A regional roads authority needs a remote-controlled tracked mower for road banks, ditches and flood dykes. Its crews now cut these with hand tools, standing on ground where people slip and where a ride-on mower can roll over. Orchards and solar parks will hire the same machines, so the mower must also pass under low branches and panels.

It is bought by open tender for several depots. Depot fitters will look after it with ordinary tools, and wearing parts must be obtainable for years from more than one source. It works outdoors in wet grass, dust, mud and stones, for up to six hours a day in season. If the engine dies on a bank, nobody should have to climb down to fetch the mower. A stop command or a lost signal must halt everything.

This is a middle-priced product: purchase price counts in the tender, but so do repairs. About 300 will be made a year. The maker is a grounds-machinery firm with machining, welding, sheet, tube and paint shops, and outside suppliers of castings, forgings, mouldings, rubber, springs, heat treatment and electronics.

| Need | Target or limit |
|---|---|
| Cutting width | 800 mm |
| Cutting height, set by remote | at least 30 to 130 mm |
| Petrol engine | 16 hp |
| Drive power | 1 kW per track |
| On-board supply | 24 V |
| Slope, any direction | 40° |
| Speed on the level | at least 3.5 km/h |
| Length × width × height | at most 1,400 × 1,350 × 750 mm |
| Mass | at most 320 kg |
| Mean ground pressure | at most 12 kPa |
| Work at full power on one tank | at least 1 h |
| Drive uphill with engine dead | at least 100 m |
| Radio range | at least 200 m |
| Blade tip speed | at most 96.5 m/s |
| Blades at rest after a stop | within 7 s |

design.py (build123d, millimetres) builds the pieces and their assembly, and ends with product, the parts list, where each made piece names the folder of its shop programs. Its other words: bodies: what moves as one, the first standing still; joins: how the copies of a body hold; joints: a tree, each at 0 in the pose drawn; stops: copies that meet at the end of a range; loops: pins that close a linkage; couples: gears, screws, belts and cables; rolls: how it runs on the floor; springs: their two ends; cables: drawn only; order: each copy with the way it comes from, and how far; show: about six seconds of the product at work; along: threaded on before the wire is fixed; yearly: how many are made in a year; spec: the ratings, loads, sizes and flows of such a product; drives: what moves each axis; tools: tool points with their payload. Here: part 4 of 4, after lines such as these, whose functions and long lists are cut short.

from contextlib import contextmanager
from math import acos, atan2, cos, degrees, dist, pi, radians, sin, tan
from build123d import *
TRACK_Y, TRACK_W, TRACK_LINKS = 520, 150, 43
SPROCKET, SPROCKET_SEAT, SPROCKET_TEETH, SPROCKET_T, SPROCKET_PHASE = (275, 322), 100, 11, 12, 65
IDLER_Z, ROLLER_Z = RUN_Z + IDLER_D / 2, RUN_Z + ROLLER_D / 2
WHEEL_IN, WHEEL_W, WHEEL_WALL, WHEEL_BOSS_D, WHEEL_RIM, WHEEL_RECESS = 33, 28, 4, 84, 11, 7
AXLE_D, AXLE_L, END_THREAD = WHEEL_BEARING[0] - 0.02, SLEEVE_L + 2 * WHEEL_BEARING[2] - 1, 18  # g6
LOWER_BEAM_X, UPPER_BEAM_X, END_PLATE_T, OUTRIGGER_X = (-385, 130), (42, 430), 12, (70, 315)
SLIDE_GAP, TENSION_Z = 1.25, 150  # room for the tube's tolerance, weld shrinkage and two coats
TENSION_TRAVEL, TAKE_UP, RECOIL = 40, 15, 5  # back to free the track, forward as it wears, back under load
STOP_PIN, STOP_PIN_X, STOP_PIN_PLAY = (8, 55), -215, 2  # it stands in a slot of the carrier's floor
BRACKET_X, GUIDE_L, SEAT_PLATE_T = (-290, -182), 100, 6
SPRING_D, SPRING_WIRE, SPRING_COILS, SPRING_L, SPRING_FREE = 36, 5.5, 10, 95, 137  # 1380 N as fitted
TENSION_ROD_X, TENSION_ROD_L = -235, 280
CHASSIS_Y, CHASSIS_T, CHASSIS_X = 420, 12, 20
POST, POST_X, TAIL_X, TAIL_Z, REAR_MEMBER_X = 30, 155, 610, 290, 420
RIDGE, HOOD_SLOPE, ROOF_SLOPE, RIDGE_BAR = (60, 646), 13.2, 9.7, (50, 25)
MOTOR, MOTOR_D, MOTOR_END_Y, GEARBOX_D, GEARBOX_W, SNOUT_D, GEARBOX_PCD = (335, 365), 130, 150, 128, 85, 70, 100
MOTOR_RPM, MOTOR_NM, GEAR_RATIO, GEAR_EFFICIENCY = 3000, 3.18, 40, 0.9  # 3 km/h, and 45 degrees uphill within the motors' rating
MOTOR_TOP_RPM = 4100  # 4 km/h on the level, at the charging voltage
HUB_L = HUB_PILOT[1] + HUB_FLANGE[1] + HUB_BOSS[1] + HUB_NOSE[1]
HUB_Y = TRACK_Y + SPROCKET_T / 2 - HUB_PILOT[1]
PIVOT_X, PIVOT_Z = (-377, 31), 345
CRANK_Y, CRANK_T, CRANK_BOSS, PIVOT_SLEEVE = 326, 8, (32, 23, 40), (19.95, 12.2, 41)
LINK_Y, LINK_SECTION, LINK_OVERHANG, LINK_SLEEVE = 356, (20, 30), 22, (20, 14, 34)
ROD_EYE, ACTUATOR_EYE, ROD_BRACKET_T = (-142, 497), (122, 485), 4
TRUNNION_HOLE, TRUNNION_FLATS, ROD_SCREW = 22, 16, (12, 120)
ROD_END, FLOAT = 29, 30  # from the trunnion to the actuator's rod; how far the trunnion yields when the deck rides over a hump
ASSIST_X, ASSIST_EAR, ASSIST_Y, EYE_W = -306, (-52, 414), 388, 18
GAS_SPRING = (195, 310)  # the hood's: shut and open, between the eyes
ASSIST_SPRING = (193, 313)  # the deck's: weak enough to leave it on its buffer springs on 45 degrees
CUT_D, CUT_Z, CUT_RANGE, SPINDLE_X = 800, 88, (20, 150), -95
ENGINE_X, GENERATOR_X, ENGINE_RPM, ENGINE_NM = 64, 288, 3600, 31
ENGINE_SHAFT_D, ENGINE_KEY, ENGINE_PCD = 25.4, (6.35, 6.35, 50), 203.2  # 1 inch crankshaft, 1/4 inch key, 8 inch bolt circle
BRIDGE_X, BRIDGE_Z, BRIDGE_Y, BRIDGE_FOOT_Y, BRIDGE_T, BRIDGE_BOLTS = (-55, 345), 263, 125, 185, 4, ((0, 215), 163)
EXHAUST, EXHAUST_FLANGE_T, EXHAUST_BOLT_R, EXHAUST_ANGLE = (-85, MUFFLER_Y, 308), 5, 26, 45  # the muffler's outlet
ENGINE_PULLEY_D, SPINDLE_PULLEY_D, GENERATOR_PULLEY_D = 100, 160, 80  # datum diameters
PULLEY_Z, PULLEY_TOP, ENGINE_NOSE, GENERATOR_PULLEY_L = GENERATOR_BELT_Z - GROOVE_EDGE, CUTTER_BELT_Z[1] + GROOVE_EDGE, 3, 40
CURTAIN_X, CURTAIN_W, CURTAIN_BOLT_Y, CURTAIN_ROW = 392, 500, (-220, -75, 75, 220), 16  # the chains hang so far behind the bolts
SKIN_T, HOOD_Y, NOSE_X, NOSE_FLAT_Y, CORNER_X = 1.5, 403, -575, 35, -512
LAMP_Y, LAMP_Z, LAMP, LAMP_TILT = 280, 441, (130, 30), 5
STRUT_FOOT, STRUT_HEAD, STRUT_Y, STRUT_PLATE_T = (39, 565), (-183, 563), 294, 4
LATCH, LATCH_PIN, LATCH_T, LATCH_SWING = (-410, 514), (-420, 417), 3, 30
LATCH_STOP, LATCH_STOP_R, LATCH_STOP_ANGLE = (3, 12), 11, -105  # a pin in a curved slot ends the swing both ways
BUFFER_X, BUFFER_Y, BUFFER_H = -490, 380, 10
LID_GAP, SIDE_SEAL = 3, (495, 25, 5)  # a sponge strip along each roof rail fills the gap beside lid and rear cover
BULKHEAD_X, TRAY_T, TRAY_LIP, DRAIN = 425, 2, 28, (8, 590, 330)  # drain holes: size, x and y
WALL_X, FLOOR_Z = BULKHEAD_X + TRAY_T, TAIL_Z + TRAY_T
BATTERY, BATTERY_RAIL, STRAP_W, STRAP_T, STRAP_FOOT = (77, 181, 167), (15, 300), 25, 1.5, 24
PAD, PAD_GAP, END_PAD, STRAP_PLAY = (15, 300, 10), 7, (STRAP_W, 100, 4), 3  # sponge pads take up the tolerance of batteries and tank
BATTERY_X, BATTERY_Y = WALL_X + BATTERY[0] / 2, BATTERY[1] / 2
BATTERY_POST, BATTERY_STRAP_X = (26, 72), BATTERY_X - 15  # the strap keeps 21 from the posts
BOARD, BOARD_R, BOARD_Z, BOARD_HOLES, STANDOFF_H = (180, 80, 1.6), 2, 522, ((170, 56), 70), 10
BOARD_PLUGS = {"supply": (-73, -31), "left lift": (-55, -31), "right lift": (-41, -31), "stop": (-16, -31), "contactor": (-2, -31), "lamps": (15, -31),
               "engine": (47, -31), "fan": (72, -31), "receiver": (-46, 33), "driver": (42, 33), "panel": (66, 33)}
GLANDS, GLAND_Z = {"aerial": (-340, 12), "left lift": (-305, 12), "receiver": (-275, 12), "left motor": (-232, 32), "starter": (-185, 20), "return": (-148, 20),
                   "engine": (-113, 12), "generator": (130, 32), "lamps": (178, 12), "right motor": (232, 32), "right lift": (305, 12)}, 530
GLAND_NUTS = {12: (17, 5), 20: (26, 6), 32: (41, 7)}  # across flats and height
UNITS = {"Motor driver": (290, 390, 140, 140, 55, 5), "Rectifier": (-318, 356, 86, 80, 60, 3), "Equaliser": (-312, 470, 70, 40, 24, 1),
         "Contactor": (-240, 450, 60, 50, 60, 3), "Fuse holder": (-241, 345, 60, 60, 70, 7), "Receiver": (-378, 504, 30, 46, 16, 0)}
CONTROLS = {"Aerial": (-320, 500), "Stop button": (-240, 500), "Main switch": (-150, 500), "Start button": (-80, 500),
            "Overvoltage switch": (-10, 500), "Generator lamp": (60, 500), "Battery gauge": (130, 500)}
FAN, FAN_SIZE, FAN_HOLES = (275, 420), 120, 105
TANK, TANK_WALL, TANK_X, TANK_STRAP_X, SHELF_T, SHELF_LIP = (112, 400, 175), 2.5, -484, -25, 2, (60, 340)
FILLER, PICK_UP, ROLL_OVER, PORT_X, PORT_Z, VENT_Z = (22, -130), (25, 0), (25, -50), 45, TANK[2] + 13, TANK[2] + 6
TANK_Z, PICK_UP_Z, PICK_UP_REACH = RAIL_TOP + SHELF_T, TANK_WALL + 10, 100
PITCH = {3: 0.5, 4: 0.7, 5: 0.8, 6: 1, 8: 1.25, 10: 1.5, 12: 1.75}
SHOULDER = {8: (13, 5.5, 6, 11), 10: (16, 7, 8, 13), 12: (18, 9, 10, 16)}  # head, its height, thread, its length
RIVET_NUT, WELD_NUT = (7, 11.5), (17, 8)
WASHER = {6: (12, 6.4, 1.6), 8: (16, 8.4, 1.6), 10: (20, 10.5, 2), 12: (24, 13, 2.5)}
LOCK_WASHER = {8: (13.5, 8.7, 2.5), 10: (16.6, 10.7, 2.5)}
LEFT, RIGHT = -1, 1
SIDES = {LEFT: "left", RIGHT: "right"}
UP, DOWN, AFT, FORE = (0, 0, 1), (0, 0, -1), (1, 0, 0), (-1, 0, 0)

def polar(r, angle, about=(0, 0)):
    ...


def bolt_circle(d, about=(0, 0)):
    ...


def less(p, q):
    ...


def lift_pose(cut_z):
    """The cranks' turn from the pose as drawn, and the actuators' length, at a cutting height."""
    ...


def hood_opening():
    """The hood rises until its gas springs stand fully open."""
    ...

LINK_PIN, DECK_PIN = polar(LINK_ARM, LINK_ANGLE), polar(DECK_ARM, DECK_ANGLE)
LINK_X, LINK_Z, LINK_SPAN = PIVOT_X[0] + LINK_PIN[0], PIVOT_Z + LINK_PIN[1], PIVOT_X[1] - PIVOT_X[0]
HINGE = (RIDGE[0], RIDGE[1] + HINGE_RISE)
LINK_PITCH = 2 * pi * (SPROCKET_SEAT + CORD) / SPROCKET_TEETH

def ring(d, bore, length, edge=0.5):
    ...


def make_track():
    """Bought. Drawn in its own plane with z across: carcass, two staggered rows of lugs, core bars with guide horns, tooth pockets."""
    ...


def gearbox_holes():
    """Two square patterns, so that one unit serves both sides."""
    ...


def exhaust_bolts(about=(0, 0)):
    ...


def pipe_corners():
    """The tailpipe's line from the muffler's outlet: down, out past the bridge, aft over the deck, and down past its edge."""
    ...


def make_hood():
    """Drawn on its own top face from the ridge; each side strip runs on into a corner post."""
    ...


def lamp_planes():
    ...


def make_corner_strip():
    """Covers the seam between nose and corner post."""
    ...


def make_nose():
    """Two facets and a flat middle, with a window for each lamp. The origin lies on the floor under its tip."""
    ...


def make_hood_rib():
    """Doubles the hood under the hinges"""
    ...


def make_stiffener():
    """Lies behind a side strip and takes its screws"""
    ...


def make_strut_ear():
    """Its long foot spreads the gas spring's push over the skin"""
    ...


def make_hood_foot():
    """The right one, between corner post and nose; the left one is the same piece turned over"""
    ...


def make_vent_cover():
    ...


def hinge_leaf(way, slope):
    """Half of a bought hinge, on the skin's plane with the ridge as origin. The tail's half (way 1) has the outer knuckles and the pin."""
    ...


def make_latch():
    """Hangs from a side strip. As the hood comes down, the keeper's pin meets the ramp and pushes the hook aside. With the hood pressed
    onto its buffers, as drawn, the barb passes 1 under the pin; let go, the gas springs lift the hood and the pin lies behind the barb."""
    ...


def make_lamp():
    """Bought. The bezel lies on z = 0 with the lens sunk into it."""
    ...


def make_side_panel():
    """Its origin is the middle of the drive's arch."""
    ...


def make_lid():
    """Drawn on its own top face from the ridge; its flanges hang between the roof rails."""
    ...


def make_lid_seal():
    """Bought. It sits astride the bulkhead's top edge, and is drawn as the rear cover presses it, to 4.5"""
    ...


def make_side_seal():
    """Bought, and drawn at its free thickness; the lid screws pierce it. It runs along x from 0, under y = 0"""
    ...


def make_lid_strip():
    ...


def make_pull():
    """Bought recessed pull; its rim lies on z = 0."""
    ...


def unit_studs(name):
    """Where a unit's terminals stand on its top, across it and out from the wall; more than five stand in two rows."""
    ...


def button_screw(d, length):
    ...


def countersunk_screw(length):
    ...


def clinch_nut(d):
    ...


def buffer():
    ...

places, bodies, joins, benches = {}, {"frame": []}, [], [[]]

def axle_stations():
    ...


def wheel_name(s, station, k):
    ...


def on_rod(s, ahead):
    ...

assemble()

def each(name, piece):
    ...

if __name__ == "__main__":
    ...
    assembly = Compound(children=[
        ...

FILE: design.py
        *each("Lid seal", make_lid_seal()),  # Lid seal
        *each("Side seal", make_side_seal()),  # Side seal
        *each("Lid", make_lid()),  # Lid
        *each("Clinch nut M5", clinch_nut(5)),  # Clinch nut M5
        *each("Lid strip", make_lid_strip()),  # Lid strip
        *each("Pull", make_pull()),  # Pull
        *each("Side panel", make_side_panel()),  # Side panel
        *each("Screw M5x40", button_screw(5, 40)),  # Screw M5x40
        *each("Buffer", buffer()),  # Buffer
        *each("Hood", make_hood()),  # Hood
        *each("Nose", make_nose()),  # Nose
        *each("Hood rib", make_hood_rib()),  # Hood rib
        *each("Strut ear", make_strut_ear()),  # Strut ear
        *each("Hood foot", make_hood_foot()),  # Hood foot
        *each("Lamp", make_lamp()),  # Lamp
        *each("Corner strip", make_corner_strip()),  # Corner strip
        *each("Stiffener", make_stiffener()),  # Stiffener
        *each("Latch stop", ring(LATCH_STOP[0] + 0.05, 1.8, LATCH_STOP[1], 0.2)),  # Latch stop
        *each("Clinch nut M4", clinch_nut(4)),  # Clinch nut M4
        *each("Vent cover", make_vent_cover()),  # Vent cover
        *each("Hinge", hinge_leaf(1, ROOF_SLOPE)),  # Hinge
        *each("Hinge leaf", hinge_leaf(-1, HOOD_SLOPE)),  # Hinge leaf
        *each("Countersunk screw M5x16", countersunk_screw(16)),  # Countersunk screw M5x16
        *each("Nylon washer M6", ring(*WASHER[6], 0)),  # Nylon washer M6
        *each("Latch", make_latch()),  # Latch
        *each("Wave washer", ring(12, 6.4, 0.5, 0)),  # Wave washer
        *each("Screw M6x20", button_screw(6, 20)),  # Screw M6x20
        *each("Track", make_track()),  # Track
    ])


# ---------------------------------------------------------------- the product
def made(material, finish, *names):
    return {name: {"folder": name.lower().replace(" ", "_"), "material": material, "finish": finish} for name in names}


def thread(male, d, start, end, pitch=None):
    return {"male": male, "d": d, "pitch": pitch or PITCH[d], "from": start, "to": end}


def tapped(d, spots, z0, z1):
    return [thread(False, d, (x, y, z0), (x, y, z1)) for x, y in spots]


def bought(name, finish, grams=None, material=None, threads=None, **more):
    given = {"bought": name, "finish": finish, "grams": grams, "material": material, "threads": threads, **more}
    return {key: value for key, value in given.items() if value is not None}


def catalogue(name):
    """The entry of a fastener, from its name."""
    kind, _, size = name.rpartition(" ")
    if kind == "Shoulder screw":
        d, length = map(int, size.split("x"))
        m, run = SHOULDER[d][2:]
        return bought(f"shoulder screw ISO 7379 {d} x {length}, M{m}", ZINC, material="steel", threads=[thread(True, m, (0, 0, -length), (0, 0, -length - run))])
    return bought(f"{STANDARDS[kind]} {size}", "blackened steel" if "crew" in kind else ZINC)


BLACK, ZINC, S235 = "#1c1e21 paint", "zinc steel", "mild steel S235"
STANDARDS = {"Bolt": "ISO4017", "Nut": "ISO4032", "Thin nut": "ISO4035", "Locknut": "ISO10511", "Washer": "ISO7089", "Screw": "ISO7380", "Countersunk screw": "ISO10642", "Clinch nut": "CLINCH"}
GEARMOTOR = f"brushless gear motor 24 V 1 kW, {MOTOR_RPM} rpm at rated load and {MOTOR_TOP_RPM} rpm at most, {GEAR_RATIO}:1 spur gearbox, Hall sensors, spring-applied brake"
ENGINE = f"petrol motor, vertical-shaft single-cylinder engine 452 cc 16 hp, {ENGINE_RPM} rpm, with governor, automatic choke, 12 V starter, fuel pump, fuel shut-off solenoid and guarded muffler"
GENERATOR = "permanent-magnet generator 28 V 2.5 kW, three-phase"
ACTUATOR = "linear actuator 24 V 60 W, 1500 N, stroke 107, self-locking screw with limit switches"
GAS_SPRING_NAME = f"gas spring 18/8, 350 N, {GAS_SPRING[0]} to {GAS_SPRING[1]}"
ASSIST_SPRING_NAME = f"gas spring 18/8, 150 N, {ASSIST_SPRING[0]} to {ASSIST_SPRING[1]}"
SHAFT_END, TIP = HUB_Y - CHASSIS_Y + HUB_L - 0.5, PULLEY_Z + 0.5 - BRIDGE_Z
NECK = [thread(True, 22, (0, 0, 0), (0, 0, -12), 1.5)]

pieces = {
    **made(S235, BLACK, "Front member", "Rail", "Rail spacer", "Chassis plate", "Rear member", "Outrigger", "Beam plate", "Lower beam", "Upper beam", "End plate",
           "Axle sleeve", "Assist ear", "Inner lug", "Outer lug", "Post", "Actuator lug", "Tail rail", "Tail post", "Keeper", "Battery rail", "Roof rail", "Rail sleeve", "Ridge bar",
           "Lid ledge", "Strut hanger", "Tank shelf", "Carrier cheek", "Guide plate", "Skid plate", "Seat plate", "Recoil sleeve", "Crank", "Crank boss", "Cross tube", "Lift link", "Link sleeve", "Assist boss",
           "Rod bracket", "Deck plate", "Front rim", "Side rim", "Rear rim", "Deck lug", "Hanger", "Bridge", "Bridge lug", "Tailpipe", "Pipe flange", "Pipe foot",
           "Hood rib", "Strut ear", "Hood foot", "Stiffener"),
    **made("steel DC01", BLACK, "Tray", "Splash plate", "Side panel", "Lid", "Rear cover", "Hood", "Nose", "Corner strip", "Tank strap", "Battery strap", "Belt guard", "Belt cover"),
    **made("structural steel S355", BLACK, "Sprocket", "Blade holder"),
    **made("free-cutting steel 11SMnPb30", ZINC, "Hub cap", "Spring seat", "Lug spacer", "Trunnion"),
    **made(S235, ZINC, "End washer", "Nut plate", "Bearing spacer"),
    **made(S235, "blackened steel", "Wheel hub"),
    **made("steel C45", ZINC, "Axle", "Pivot sleeve", "Spindle", "Engine pulley", "Generator pulley"),
    **made("steel C45", "yellow zinc steel", "Drive hub"),
    **made("aluminium 6061-T6", "aluminium", "Spindle housing", "Spindle pulley"),
    **made("aluminium 6063-T6", "#2a2c30 paint", "Vent cover"),
    **made("stainless steel 304", "stainless steel", "Latch", "Lid strip"),
    **made("alloy steel 42CrMo4", BLACK, "Blade"),
    **made("spring steel", "#9a6a55 paint", "Track spring"),
    **made("spring steel", ZINC, "Buffer spring", "Float spring"),
    **made("PA6-GF30", "#202226 plastic", "End wheel", "Roller"),
    **made("rubber NR", "black rubber", "Skirt"),
    **made("FR4", "green", "Relay board"),
    "Track": bought(f"rubber track belt {TRACK_W} x 60 x {TRACK_LINKS}, with steel cords and core bars", "#3a3a3c rubber", 11000, "rubber"),
    "Gearmotor": bought(GEARMOTOR, "#26282b paint", 9200, "aluminium", tapped(10, gearbox_holes(), 0, -22)),
    "Gearmotor shaft": bought(GEARMOTOR, "steel", 800, "steel", tapped(10, [(0, 0)], SHAFT_END, SHAFT_END - END_THREAD)),
    "Engine": bought(ENGINE, "#242528 plastic", 31400, "aluminium",
                     tapped(10, bolt_circle(ENGINE_PCD), 0, 25) + tapped(6, exhaust_bolts(less(EXHAUST, (ENGINE_X, 0))), EXHAUST[2] - BRIDGE_Z, EXHAUST[2] - BRIDGE_Z + 8)),
    "Crankshaft": bought(ENGINE, "steel", 550, "steel", tapped(10, [(0, 0)], TIP, TIP + END_THREAD)),
    "Generator": bought(GENERATOR, "aluminium", 5600, "aluminium"),
    "Generator shaft": bought(GENERATOR, "steel", 350, "steel", tapped(8, [(0, 0)], TIP, TIP + END_THREAD)),
    "Actuator": bought(ACTUATOR, "aluminium", 950, "aluminium"),
    "Actuator rod": bought(ACTUATOR, "stainless steel", 260, "stainless steel", [thread(False, 10, (-ROD_END, 0, 0), (-ROD_END - END_THREAD, 0, 0))]),
    "Assist gas spring": bought(ASSIST_SPRING_NAME, BLACK, 130, "steel"),
    "Assist gas spring rod": bought(ASSIST_SPRING_NAME, "blackened steel", 70, "steel"),
    "Gas spring": bought(GAS_SPRING_NAME, BLACK, 130, "steel"),
    "Gas spring rod": bought(GAS_SPRING_NAME, "blackened steel", 70, "steel"),
    "Hinge": bought("die-cast hinge 50 x 80", "black paint", 95, "zinc"),
    "Hinge leaf": bought("die-cast hinge 50 x 80", "black paint", 75, "zinc"),
    "Cutter belt": bought("V-belt XPA 732", "black rubber", 80, "rubber"),
    "Generator belt": bought("V-belt XPA 732", "black rubber", 80, "rubber"),
    **{f"Wheel bearing {part}": bought("sealed double-row ball bearing 3204-2RS", "steel", grams, "steel") for part, grams in (("inner", 55), ("outer", 105))},
    **{f"Spindle bearing {part}": bought("sealed ball bearing 6205-2RS", "steel", grams, "steel") for part, grams in (("inner", 45), ("outer", 85))},
    "Rivet nut M5": bought("blind rivet nut M5, flush head", ZINC, 1.5, "steel", tapped(5, [(0, 0)], 0, -RIVET_NUT[1])),
    "Lid seal": bought("EPDM sponge edge seal, 6 wide, 6.5 over the edge", "black rubber", 35, "rubber"),
    "Side seal": bought(f"self-adhesive EPDM sponge strip {SIDE_SEAL[1]} x {SIDE_SEAL[2]}", "black rubber", 8, "foam"),
    "Pad": bought(f"self-adhesive CR sponge strip {PAD[0]} x {PAD[2]}", "black rubber", 8, "foam"),
    "End pad": bought(f"self-adhesive EPDM sponge strip {END_PAD[0]} x {END_PAD[2]}", "black rubber", 2, "foam"),
    "Weld nut M10": bought("hexagon weld nut DIN 929 M10", BLACK, 10, "steel", tapped(10, [(0, 0)], 0, WELD_NUT[1])),
    "Circlip 47": bought("circlip DIN 472 47 x 1.75", "blackened steel", 7, "spring steel", flexible=True),
    "Circlip 52": bought("circlip DIN 472 52 x 2", "blackened steel", 9, "spring steel", flexible=True),
    "Bush 20x40": bought("wrapped bronze bush ISO 3547 20 x 23 x 40, greased", "bronze", 35, "bronze"),
    "Bush 12x30": bought("wrapped bronze bush ISO 3547 12 x 14 x 30, greased", "bronze", 11, "bronze"),
    "Bush 12x8": bought("wrapped bronze bush ISO 3547 12 x 14 x 8, greased", "bronze", 3, "bronze"),
    "Key 8x7": bought("parallel key DIN 6885 A 8 x 7 x 32", "steel", 13, "steel"),
    "Key 6x6": bought("parallel key DIN 6885 A 6 x 6 x 32", "steel", 9, "steel"),
    "Engine key": bought("parallel key 1/4 x 1/4 x 2 inch", "steel", 15, "steel"),
    "Wide washer M8": bought("mudguard washer 8.4 x 30 x 2", ZINC, 10, "steel"),
    **{f"Lock washer M{d}": bought(f"wedge-locking washer pair M{d}", ZINC, 2, "steel") for d in LOCK_WASHER},
    "Stop pin": bought(f"spring pin ISO 8752 {STOP_PIN[0]} x {STOP_PIN[1]}", "blackened steel", 15, "spring steel"),
    "Latch stop": bought(f"spring pin ISO 8752 {LATCH_STOP[0]} x {LATCH_STOP[1]}", "stainless steel", 0.4, "stainless steel"),
    "Tension rod": bought(f"ROD M12x{TENSION_ROD_L}", ZINC),
    "Nylon washer M6": bought("NYLON M6", "black plastic"),
    "Wave washer": bought("DIN137 M6", ZINC),
    "Standoff": bought(f"STANDOFF M3x{STANDOFF_H}", ZINC),
    "Buffer": bought(f"FOOT 20x{BUFFER_H}", "black rubber"),
    "Chain curtain": bought(f"chain curtain {CURTAIN_W} x 70 on its bar", ZINC, 900, "steel"),
    "Fuel tank": bought("fuel tank 7.1 L, with weighted swinging pick-up and roll-over vent valve", "black plastic", 750, "HDPE",
                        [thread(True, 40, (*FILLER, TANK[2] + 2), (*FILLER, TANK[2] + 14), 3), thread(False, 10, (PORT_X, PICK_UP[1], PORT_Z), (PORT_X - 12, PICK_UP[1], PORT_Z), 1)]),
    "Fuel cap": bought("sealed fuel cap 40, with vacuum valve", "red plastic", 25, "HDPE", [thread(False, 40, (0, 0, 0), (0, 0, 12), 3)]),
    "Fuel filter": bought("fuel tap with filter, M10 x 1, with hose barb", "white plastic", 20, "PA6", [thread(True, 10, (0, 0, 0), (0, 0, 10), 1)]),
    "Battery": bought("sealed lead-acid battery 12 V 20 Ah", "dark grey plastic", 5900, "ABS"),
    "Motor driver": bought("sealed two-channel brushless driver 24 V, 2 x 50 A, 2 x 120 A peak, with field weakening, flux braking and brake outputs", "aluminium", 1500, "aluminium"),
    "Rectifier": bought("potted three-phase rectifier-regulator 28.8 V 100 A", "aluminium", 800, "aluminium"),
    "Equaliser": bought("potted battery equaliser 2 x 12 V 5 A, with fused leads", "aluminium", 150, "aluminium"),
    "Contactor": bought("contactor 24 V 200 A", "black plastic", 400, "PA6"),
    "Fuse holder": bought("covered fuse holder with 125 A main, 100 A charge, 100 A starter, 10 A control and 7.5 A engine fuses", "black plastic", 160, "PA6"),
    "Receiver": bought("waterproof radio receiver 2.4 GHz 5 V, 8 channels, 300 m, with failsafe and a socket for a second aerial", "black plastic", 25, "ABS"),
    "Aerial": bought("panel aerial 2.4 GHz 22 mm, with coaxial lead", "black plastic", 30, "ABS", NECK),
    "Fan": bought("fan 24 V 5 W, 120 x 25", "black plastic", 150, "PBT"),
    "Lamp": bought("LED lamp 24 V 6 W, flush, 138 x 38", "chrome", 110, "PC"),
    "Pull": bought("recessed pull 114 x 54", "black plastic", 25, "ABS"),
    **{f"Gland M{d}": bought(f"cable gland M{d} x 1.5", "light grey plastic", d // 2, "PA6", [thread(True, d, (0, 0, 0), (0, 0, -10), 1.5)]) for d in GLAND_NUTS},
    **{f"Gland nut M{d}": bought(f"gland nut M{d} x 1.5", "light grey plastic", 2, "PA6", [thread(False, d, (0, 0, 0), (0, 0, h), 1.5)]) for d, (_, h) in GLAND_NUTS.items()},
    "Panel nut": bought("panel nut M22 x 1.5", "black plastic", 3, "PA6", [thread(False, 22, (0, 0, 0), (0, 0, 6), 1.5)]),
    "Stop button": bought("latching emergency stop switch 22 mm, 24 V 10 A", "red plastic", 50, "PA6", NECK),
    "Main switch": bought("key switch 22 mm, 24 V 20 A", "chrome", 50, "PA6", NECK),
    "Start button": bought("push-button switch 22 mm, 24 V 5 A", "green plastic", 30, "PA6", NECK),
    "Overvoltage switch": bought("overvoltage reset switch 22 mm, 24 V 5 A", "red plastic", 30, "PA6", NECK),
    "Generator lamp": bought("signal lamp 22 mm, 24 V 0.5 W", "orange plastic", 20, "PC", NECK),
    "Battery gauge": bought("battery gauge 22 mm, 24 V 0.3 W", "black plastic", 25, "PC", NECK),
}
pieces["End plate"]["threads"] = tapped(12, [(0, 0)], 0, END_PLATE_T)
pieces.update({name: catalogue(name) for name in places if name not in pieces})
pieces["Screw M4x8"]["finish"] = ZINC

PITCH_AXIS = (0, -1, 0)  # a positive turn rolls the machine forward and lifts the deck
LOWEST, HIGHEST = (lift_pose(z) for z in CUT_RANGE)
STROKE = [round(length - dist(ROD_EYE, ACTUATOR_EYE), 1) for _, length in (LOWEST, HIGHEST)]
TRACK_NM = round(MOTOR_NM * GEAR_RATIO * GEAR_EFFICIENCY)
ADJUSTER_TURNS = [round(360 * mm / PITCH[12]) for mm in (-RECOIL, TENSION_TRAVEL)]
SEATED = {f"{side} float": 0 for side in SIDES.values()}  # the deck's weight keeps both trunnions on their buffer springs
CUTTER_RATIO = SPINDLE_PULLEY_D / ENGINE_PULLEY_D
joints, loops, couples, stops, springs, drives = [], [], [], [], [], []


def hinge(name, base, at, y=0, axis=PITCH_AXIS, moves=None, **more):
    joints.append({"name": name, "type": "hinge", "on": base, "moves": moves or name, "at": (at[0], y, at[1]), "axis": axis, **more})


def pin(first, second, at, y):
    loops.append({"between": [first, second], "at": (at[0], y, at[1]), "axis": PITCH_AXIS})


def slide(name, base, moves, foot, head, y, **more):
    way = Vector(head[0] - foot[0], 0, head[1] - foot[1]).normalized()
    joints.append({"name": name, "type": "slide", "on": base, "moves": moves, "at": (foot[0], y, foot[1]), "axis": tuple(way), **more})


def gas_strut(name, foot, head, y, pushes):
    """It swings on the frame at its foot, slides, and is pinned to the body that it pushes."""
    hinge(f"{name} tube", "frame", foot, y)
    slide(name, f"{name} tube", f"{name} rod", foot, head, y)
    pin(f"{name} rod", pushes, head, y)


def crank_pin(x, arm):
    return x + arm[0], PIVOT_Z + arm[1]


def named(body, piece):
    return next(name for name in bodies[body] if name.rpartition("-")[0] == piece)


hinge("front cranks", "frame", (PIVOT_X[0], PIVOT_Z))
hinge("deck", "front cranks", crank_pin(PIVOT_X[0], DECK_PIN))
hinge("hood", "frame", HINGE, axis=(0, 1, 0), range=[0, round(hood_opening(), 1)], after={"left latch": LATCH_SWING, "right latch": LATCH_SWING}, holds_by=["Gas spring-1", "Gas spring rod-1"])
for body, x in (("cutter", SPINDLE_X), ("crankshaft", ENGINE_X), ("generator", GENERATOR_X)):
    hinge(body, "deck", (x, BRIDGE_Z), axis=DOWN)
couples += [{"follows": "crankshaft", "drive": "cutter", "between": ["Engine pulley-1", "Spindle pulley-1"], "belt": "Cutter belt-1"},
            {"follows": "generator", "drive": "crankshaft", "between": ["Generator pulley-1", "Engine pulley-1"], "belt": "Generator belt-1"}]
drives.append({"joint": "cutter", "by": ["Engine-1", "Crankshaft-1"], "rated": round(0.96 * ENGINE_NM * CUTTER_RATIO), "peak": 51, "speed": 6 * ENGINE_RPM / CUTTER_RATIO})

for n, (s, side) in enumerate(SIDES.items(), 1):
    track, carrier, adjuster, jam_nut, link = (f"{side} {name}" for name in ("track", "carrier", "adjuster", "jam nut", "link"))
    hinge(track, "frame", SPROCKET, s * TRACK_Y, moves=f"{side} sprocket")
    drives.append({"joint": track, "by": [f"Gearmotor-{n}", f"Gearmotor shaft-{n}"], "rated": TRACK_NM, "peak": 190, "speed": round(6 * MOTOR_TOP_RPM / GEAR_RATIO), "brake": True})
    thread, run_back = {"type": "screw", "on": "frame", "at": (0, s * TRACK_Y, TENSION_Z), "axis": AFT, "pitch": PITCH[12]}, ADJUSTER_TURNS[1]
    nuts = [f"Nut M12-{2 * n - 1}", f"Nut M12-{2 * n}"]
    joints += [{"name": jam_nut, "moves": jam_nut, **thread, "range": [0, run_back], "holds_by": nuts},
               {"name": adjuster, "moves": adjuster, **thread, "range": ADJUSTER_TURNS, "after": {jam_nut: run_back},
                "holds_by": nuts},  # the seat goes with its nut; further back the spring lies loose
               {"name": f"{side} tensioner", "type": "slide", "on": "frame", "moves": carrier, "at": (BRACKET_X[0], s * TRACK_Y, ROLLER_Z), "axis": AFT,
                "range": [0, TENSION_TRAVEL], "after": {jam_nut: run_back, adjuster: run_back}}]  # with a worn track it runs forward too, by TAKE_UP
    stops += [{"joint": f"{side} tensioner", "at": 0, "between": [named(wheel_name(s, "idler", s), "End wheel"), f"Track-{n}"]},
              {"joint": f"{side} tensioner", "at": TENSION_TRAVEL, "between": [f"Stop pin-{n}", f"Skid plate-{n}"]}]
    springs.append({"copy": f"Track spring-{n}", "from": [carrier, (BRACKET_X[1], s * TRACK_Y, TENSION_Z)], "to": [adjuster, (BRACKET_X[1] + SPRING_L, s * TRACK_Y, TENSION_Z)]})
    for station, at in axle_stations().items():
        for k in SIDES:
            body = wheel_name(s, station, k)
            hinge(body, carrier if station == "idler" else "frame", at, s * TRACK_Y + k * (WHEEL_IN + WHEEL_W / 2))
            # The track turns each wheel by friction, and is itself driven by the sprocket's teeth
            couples.append({"follows": body, "drive": track, "between": [bodies[body][1], f"Sprocket-{n}"], "belt": f"Track-{n}"})
    hinge(f"{side} latch", "hood", LATCH, s * HOOD_Y, axis=(0, 1, 0), range=[0, LATCH_SWING], holds_by=[f"Wave washer-{n}", f"Latch-{n}"])
    stops += [{"joint": f"{side} latch", "at": end, "between": [f"Latch-{n}", f"Latch stop-{n}"]} for end in (0, LATCH_SWING)]
    hinge(f"{side} crank", "frame", (PIVOT_X[1], PIVOT_Z), s * CRANK_Y)
    hinge(link, "front cranks", crank_pin(PIVOT_X[0], LINK_PIN), s * LINK_Y)
    pin(link, f"{side} crank", crank_pin(PIVOT_X[1], LINK_PIN), s * LINK_Y)
    pin("deck", f"{side} crank", crank_pin(PIVOT_X[1], DECK_PIN), s * CRANK_Y)
    rod, trunnion = f"{side} rod", f"{side} trunnion"
    hinge(f"{side} actuator", "frame", ACTUATOR_EYE, s * LINK_Y)
    slide(f"{side} lift", f"{side} actuator", rod, ACTUATOR_EYE, ROD_EYE, s * LINK_Y, range=STROKE, after=SEATED)
    slide(f"{side} float", rod, trunnion, ACTUATOR_EYE, ROD_EYE, s * LINK_Y, range=[0, FLOAT], after={f"{other} lift": 0 for other in SIDES.values()})
    pin(trunnion, link, ROD_EYE, s * LINK_Y)
    springs.append({"copy": f"Float spring-{n}", "from": [rod, tuple(on_rod(s, ROD_SCREW[1] - ROD_END).position)], "to": [trunnion, tuple(on_rod(s, TRUNNION_FLATS / 2).position)]})
    stops.append({"joint": f"{side} float", "at": 0, "between": [f"Trunnion-{n}", f"Buffer spring-{n}"]})  # the buffer gives 3 back and follows 6 forward
    drives.append({"joint": f"{side} lift", "by": [f"Actuator-{n}", f"Actuator rod-{n}"], "rated": 1500, "peak": 2000, "speed": 10, "brake": True})
    gas_strut(f"{side} assist", ASSIST_EAR, (ASSIST_X, LINK_Z), s * ASSIST_Y, link)
    gas_strut(f"{side} strut", STRUT_FOOT, STRUT_HEAD, s * STRUT_Y, "hood")


def stud(name, k):
    (y, z, _, h), (across_it, out) = UNITS[name][:4], unit_studs(name)[k]
    return WALL_X + out, y + across_it, z + h / 2 + 6


def terminal(name):
    y, z = BOARD_PLUGS[name]
    return BULKHEAD_X + STANDOFF_H + BOARD[2], y, BOARD_Z + z


def post(s, k):
    """A battery's terminal: the left battery is the upper 12 V, and each has its plus to the left."""
    return BATTERY_X + BATTERY_POST[0] + 6, s * BATTERY_Y + k * BATTERY_POST[1], FLOOR_Z + BATTERY[2] + 6


def cable(d, finish, *through):
    """Plugs, lugs and cable ties are left out"""
    return {"d": d, "finish": f"{finish} rubber", "through": [[body, at, tuple(Vector(way).normalized())] for body, at, way in through]}


def behind(a, b, d):
    """From one terminal in the tail to another, in a bow behind the batteries."""
    way, r = Vector(0, b[1] - a[1], b[2] - a[2]), min(max(4 * d, 22), 62)
    lane = max(a[0], b[0], BATTERY_X + BATTERY[0] / 2 - 10) + r
    turns = [Vector(a) + way.normalized() * r, Vector(b) - way.normalized() * r] if way.length > 3 * r else [Vector(a) + way / 2]
    return [("frame", a, AFT), *[("frame", (lane, p.Y, p.Z), way) for p in turns], ("frame", b, FORE)]


def inside(d, finish, a, b):
    return cable(d, finish, *behind(a, b, d))


def outward(d, a, way_out, *onward, finish="black"):
    """From a terminal in the tail through its gland, and on."""
    y = GLANDS[way_out][0]
    return cable(d, finish, *behind(a, (WALL_X + 12, y, GLAND_Z), d), ("frame", (BULKHEAD_X - 28, y, GLAND_Z), FORE), *onward)

def service_loop(a, end):
    """From the bulkhead to the rear cover, in a loop that lets the cover be laid aside."""
    middle, aside = (a[1] + end[1]) / 2, 1 if end[1] > a[1] else -1
    return [("frame", a, AFT), ("frame", (LOOP_X[0], a[1], a[2] - 25), DOWN), ("frame", (sum(LOOP_X) / 2, middle, LOOP_Z), (0.3, aside, 0)),
            ("frame", (LOOP_X[1], end[1], end[2] - 25), UP), ("frame", end, AFT)]


def to_cover(d, a, end):
    return cable(d, "black", *service_loop(a, end))


def control_back(name):
    return TAIL_X + SKIN_T - 42, *CONTROLS[name]


def pipe_mouth():
    bend, end = (Vector(EXHAUST) + Vector(p) for p in pipe_corners()[-2:])
    return tuple(end + (bend - end).normalized() * 5)


def lamp_point(s, u, v, w):
    return tuple((lamp_planes()[s > 0] * Pos(u, v, w)).position)


def panel_loop(first, second):
    a, b = control_back(first), control_back(second)
    way = Vector(b) - Vector(a)
    return cable(4, "black", ("frame", a, FORE), ("frame", tuple(Vector(a) + way / 2 - Vector(30, 0, 0)), way), ("frame", b, AFT))


# Supply
#   24 V traction: two 12 V 20 Ah batteries in series > 125 A fuse > contactor > driver, 2 x 50 A rated, 16 mm2. The driver is set
#     to 85 A a side, which gives 190 N m. Downhill, as the batteries reach 30 V, it keeps its braking torque: it burns the surplus
#     in the motors' windings, at no more than their rated current, and slows the mower to suit. If the speed still rises, the brakes fall in.
#     Each gearmotor has one 18 mm lead from the driver: three phases of 10 mm2, five Hall leads and the brake's pair.
#   28.8 V charge: generator, 2.5 kW > 18 mm lead, 3 x 16 mm2 > rectifier-regulator, 87 A > 100 A fuse > the batteries' side of the main fuse.
#   24 V control: 10 A fuse > main switch > relay board. From the board: actuators 2 x 2.5 A (1 mm2 pairs), lamps 0.5 A,
#     fan 0.2 A, contactor coil 0.3 A, and the panel's start button, overvoltage switch, lamp and gauge.
#   12 V: the lower battery > 100 A fuse > starter, 80 A, and back from the crankcase to battery minus, both 16 mm2.
#     The same battery > 7.5 A fuse > relay board > three cores of 1 mm2 to the engine, dead at rest: starter solenoid, fuel shut-off, ignition.
#     The equaliser lies across both batteries.
#   5 V: the board's converter, 9 to 72 V behind a suppressor > receiver and the command pulses to the driver.
#     The receiver has one aerial behind the side window, and a second outside the rear cover.
#   The stop button itself breaks the contactor's coil, whose voltage the controller reads back, and the coils of the run, lift, starter,
#     ignition and fuel relays. Pressed, or on a lost signal, the contactor opens, the brakes fall in, the actuators are shorted,
#     the ignition is grounded and the fuel is shut off; a broken engine lead shuts it off too.
# The leads to the deck and the hood hang in bows that outlast their joints' travel.
STARTER_X, STARTER_Y, POWER_LEAD, LOOP_X, LOOP_Z = ENGINE_X + 120, -112, 18, (522, 548), 325
RECEIVER_Y, RECEIVER_Z = UNITS["Receiver"][:2]
cables = [
    inside(7, "black", post(LEFT, 1), post(RIGHT, -1)),
    inside(7, "red", post(LEFT, -1), stud("Fuse holder", 1)),
    inside(7, "red", stud("Fuse holder", 0), stud("Contactor", 0)),
    inside(7, "red", stud("Contactor", 2), stud("Motor driver", 0)),
    inside(7, "black", post(RIGHT, 1), stud("Motor driver", 1)),
    inside(7, "red", stud("Rectifier", 1), stud("Fuse holder", 5)),
    inside(7, "black", stud("Rectifier", 2), post(RIGHT, 1)),
    inside(7, "red", post(RIGHT, -1), stud("Fuse holder", 3)),
    inside(3, "red", stud("Fuse holder", 6), terminal("engine")),
    *[inside(3, finish, stud("Equaliser", 0), end) for finish, end in (("red", post(LEFT, -1)), ("blue", post(LEFT, 1)), ("black", post(RIGHT, 1)))],
    to_cover(4, stud("Fuse holder", 2), control_back("Main switch")),
    to_cover(4, terminal("supply"), control_back("Main switch")),
    inside(4, "black", terminal("supply"), post(RIGHT, 1)),
    to_cover(4, terminal("stop"), control_back("Stop button")),
    to_cover(4, terminal("panel"), control_back("Battery gauge")),
    panel_loop("Battery gauge", "Generator lamp"),
    panel_loop("Generator lamp", "Overvoltage switch"),
    panel_loop("Overvoltage switch", "Start button"),
    to_cover(3, terminal("fan"), (TAIL_X - 25, FAN[0] - 40, FAN[1] + 54)),
    inside(4, "black", terminal("contactor"), stud("Contactor", 1)),
    inside(4, "grey", terminal("driver"), stud("Motor driver", 2)),
    *[outward(POWER_LEAD, stud("Motor driver", k), f"{SIDES[s]} motor", ("frame", (MOTOR[0], s * 232, 468), DOWN), ("frame", (MOTOR[0], s * 232, MOTOR[1] + MOTOR_D / 2 - 2), DOWN))
      for s, k in ((LEFT, 3), (RIGHT, 4))],
    outward(POWER_LEAD, stud("Rectifier", 0), "generator", ("deck", (215, 200, 470), (-0.5, 0.2, -1)), ("deck", (215, 150, 365), (0.3, -1, -0.4)),
            ("deck", (*polar(64, 115, (GENERATOR_X, 0)), BRIDGE_Z + 85), (0.45, -1, 0))),
    outward(7, stud("Fuse holder", 4), "starter", ("deck", (240, -235, 500), (-0.5, -0.3, -1)), ("deck", (235, -185, 390), (0.1, 1, -0.7)),
            ("deck", (STARTER_X, STARTER_Y, BRIDGE_Z + 103), FORE), finish="red"),
    outward(7, post(RIGHT, 1), "return", ("deck", (225, -200, 510), (-0.5, -0.3, -1)), ("deck", (215, -170, 350), (0.2, 0.6, -1)), ("deck", (STARTER_X + 2, -30, BRIDGE_Z + 45), (-1, 0.3, 0))),
    outward(5, terminal("engine"), "engine", ("deck", (250, -170, 530), (-1, -0.5, -0.4)), ("deck", (232, -175, 435), (0.1, 0.5, -1)), ("deck", (STARTER_X, STARTER_Y, BRIDGE_Z + 143), FORE)),
    *[outward(5, terminal(f"{SIDES[s]} lift"), f"{SIDES[s]} lift", ("frame", (270, s * 325, 505), (-1, s * 0.2, 0)),
              (f"{SIDES[s]} actuator", (ACTUATOR_EYE[0] - 13, s * LINK_Y, ACTUATOR_EYE[1] + 42), FORE)) for s in SIDES],
    outward(4, terminal("receiver"), "receiver", ("frame", (365, -300, 510), (0, -1, -0.3)), ("frame", (BULKHEAD_X - 9, RECEIVER_Y + 15, RECEIVER_Z), (0, -1, 0))),
    cable(3, "black", ("frame", (BULKHEAD_X - 16, RECEIVER_Y, RECEIVER_Z + 12), FORE), ("frame", (378, -359, 523), (0, 1, 0.35)),
          ("frame", (BULKHEAD_X - 28, GLANDS["aerial"][0], GLAND_Z), AFT), *service_loop((WALL_X + 12, GLANDS["aerial"][0], GLAND_Z), control_back("Aerial"))),
    outward(5, terminal("lamps"), "lamps", ("frame", (130, 235, 590), FORE), ("frame", (45, 235, 520), FORE), ("hood", (-40, 235, 590), FORE), ("hood", (-170, 238, 568), (-1, 0, -0.23)),
            ("hood", (-300, 260, 535), (-1, 0.4, -0.3)), ("hood", (-440, 335, 490), (-1, 0.1, -0.5)), ("hood", lamp_point(RIGHT, -45, 0, -16), FORE)),
    cable(4, "black", ("hood", lamp_point(RIGHT, 35, LAMP[1] / 2, -9), UP), *[("hood", (-532, s * 205, 499), (0, -1, 0)) for s in (RIGHT, LEFT)],
          ("hood", lamp_point(LEFT, -35, LAMP[1] / 2, -9), DOWN)),
    # The fuel hose to the carburettor and the vent hose to the air filter; their clips are left out
    cable(8, "black", ("frame", (TANK_X + PORT_X + 44, PICK_UP[1], TANK_Z + PORT_Z), AFT), ("frame", (-345, -70, 470), (0.2, -1, -0.5)), ("deck", (-270, -215, 410), (1, -0.2, -0.5)),
          ("deck", (ENGINE_X - 222, -165, BRIDGE_Z + 121), AFT)),
    cable(7, "black", ("frame", (TANK_X + PORT_X, ROLL_OVER[1], TANK_Z + VENT_Z), AFT), ("frame", (-375, -110, 500), (0.3, -1, 0)), ("deck", (-290, -210, 470), (1, 0, -0.3)),
          ("deck", (ENGINE_X - 257, -165, BRIDGE_Z + 185), AFT)),
]

product = {
    "name": "Remote-controlled tracked slope mower",
    "yearly": 300,
    "pieces": pieces,
    "bodies": bodies,
    "joins": joins,
    "joints": joints,
    "loops": loops,
    "couples": couples,
    "stops": stops,
    "springs": springs,
    "drives": drives,
    "cables": cables,
    "rolls": {"along": FORE, "wheels": []},
    "tools": [{"on": "Blade-1", "at": (SPINDLE_X + CUT_D / 2, 0, CUT_Z), "payload_kg": 0}],
    "order": benches[0],
    "show": [{"move": {"left lift": STROKE[1], **SEATED}, "seconds": 1.2},
             {"move": {"left lift": STROKE[0], **SEATED, "cutter": 720}, "seconds": 1.8},
             {"move": {"left track": 360, "right track": 360, "roll": round(SPROCKET_TEETH * LINK_PITCH), "cutter": 3600}, "seconds": 3, "steady": True}],
    "spec": {"grams": 250000,
             "size": [1230, 1190, 660], "volts": 24,
             "loads": [{"joint": "left track", "newton_metres": 190}, {"joint": "right track", "newton_metres": 190}, {"joint": "cutter", "newton_metres": 51}],
             "flows": [{"of": "petrol", "bar": 0.1, "bore": 4, "in": (TANK_X + PICK_UP[0], PICK_UP_REACH - 5, TANK_Z + PICK_UP_Z), "out": (TANK_X + PORT_X + 40, PICK_UP[1], TANK_Z + PORT_Z)},
                       {"of": "exhaust gas", "bar": 0.1, "bore": 25, "in": tuple(Vector(EXHAUST) - Vector(0, 0, EXHAUST_FLANGE_T)), "out": pipe_mouth()}]},
}
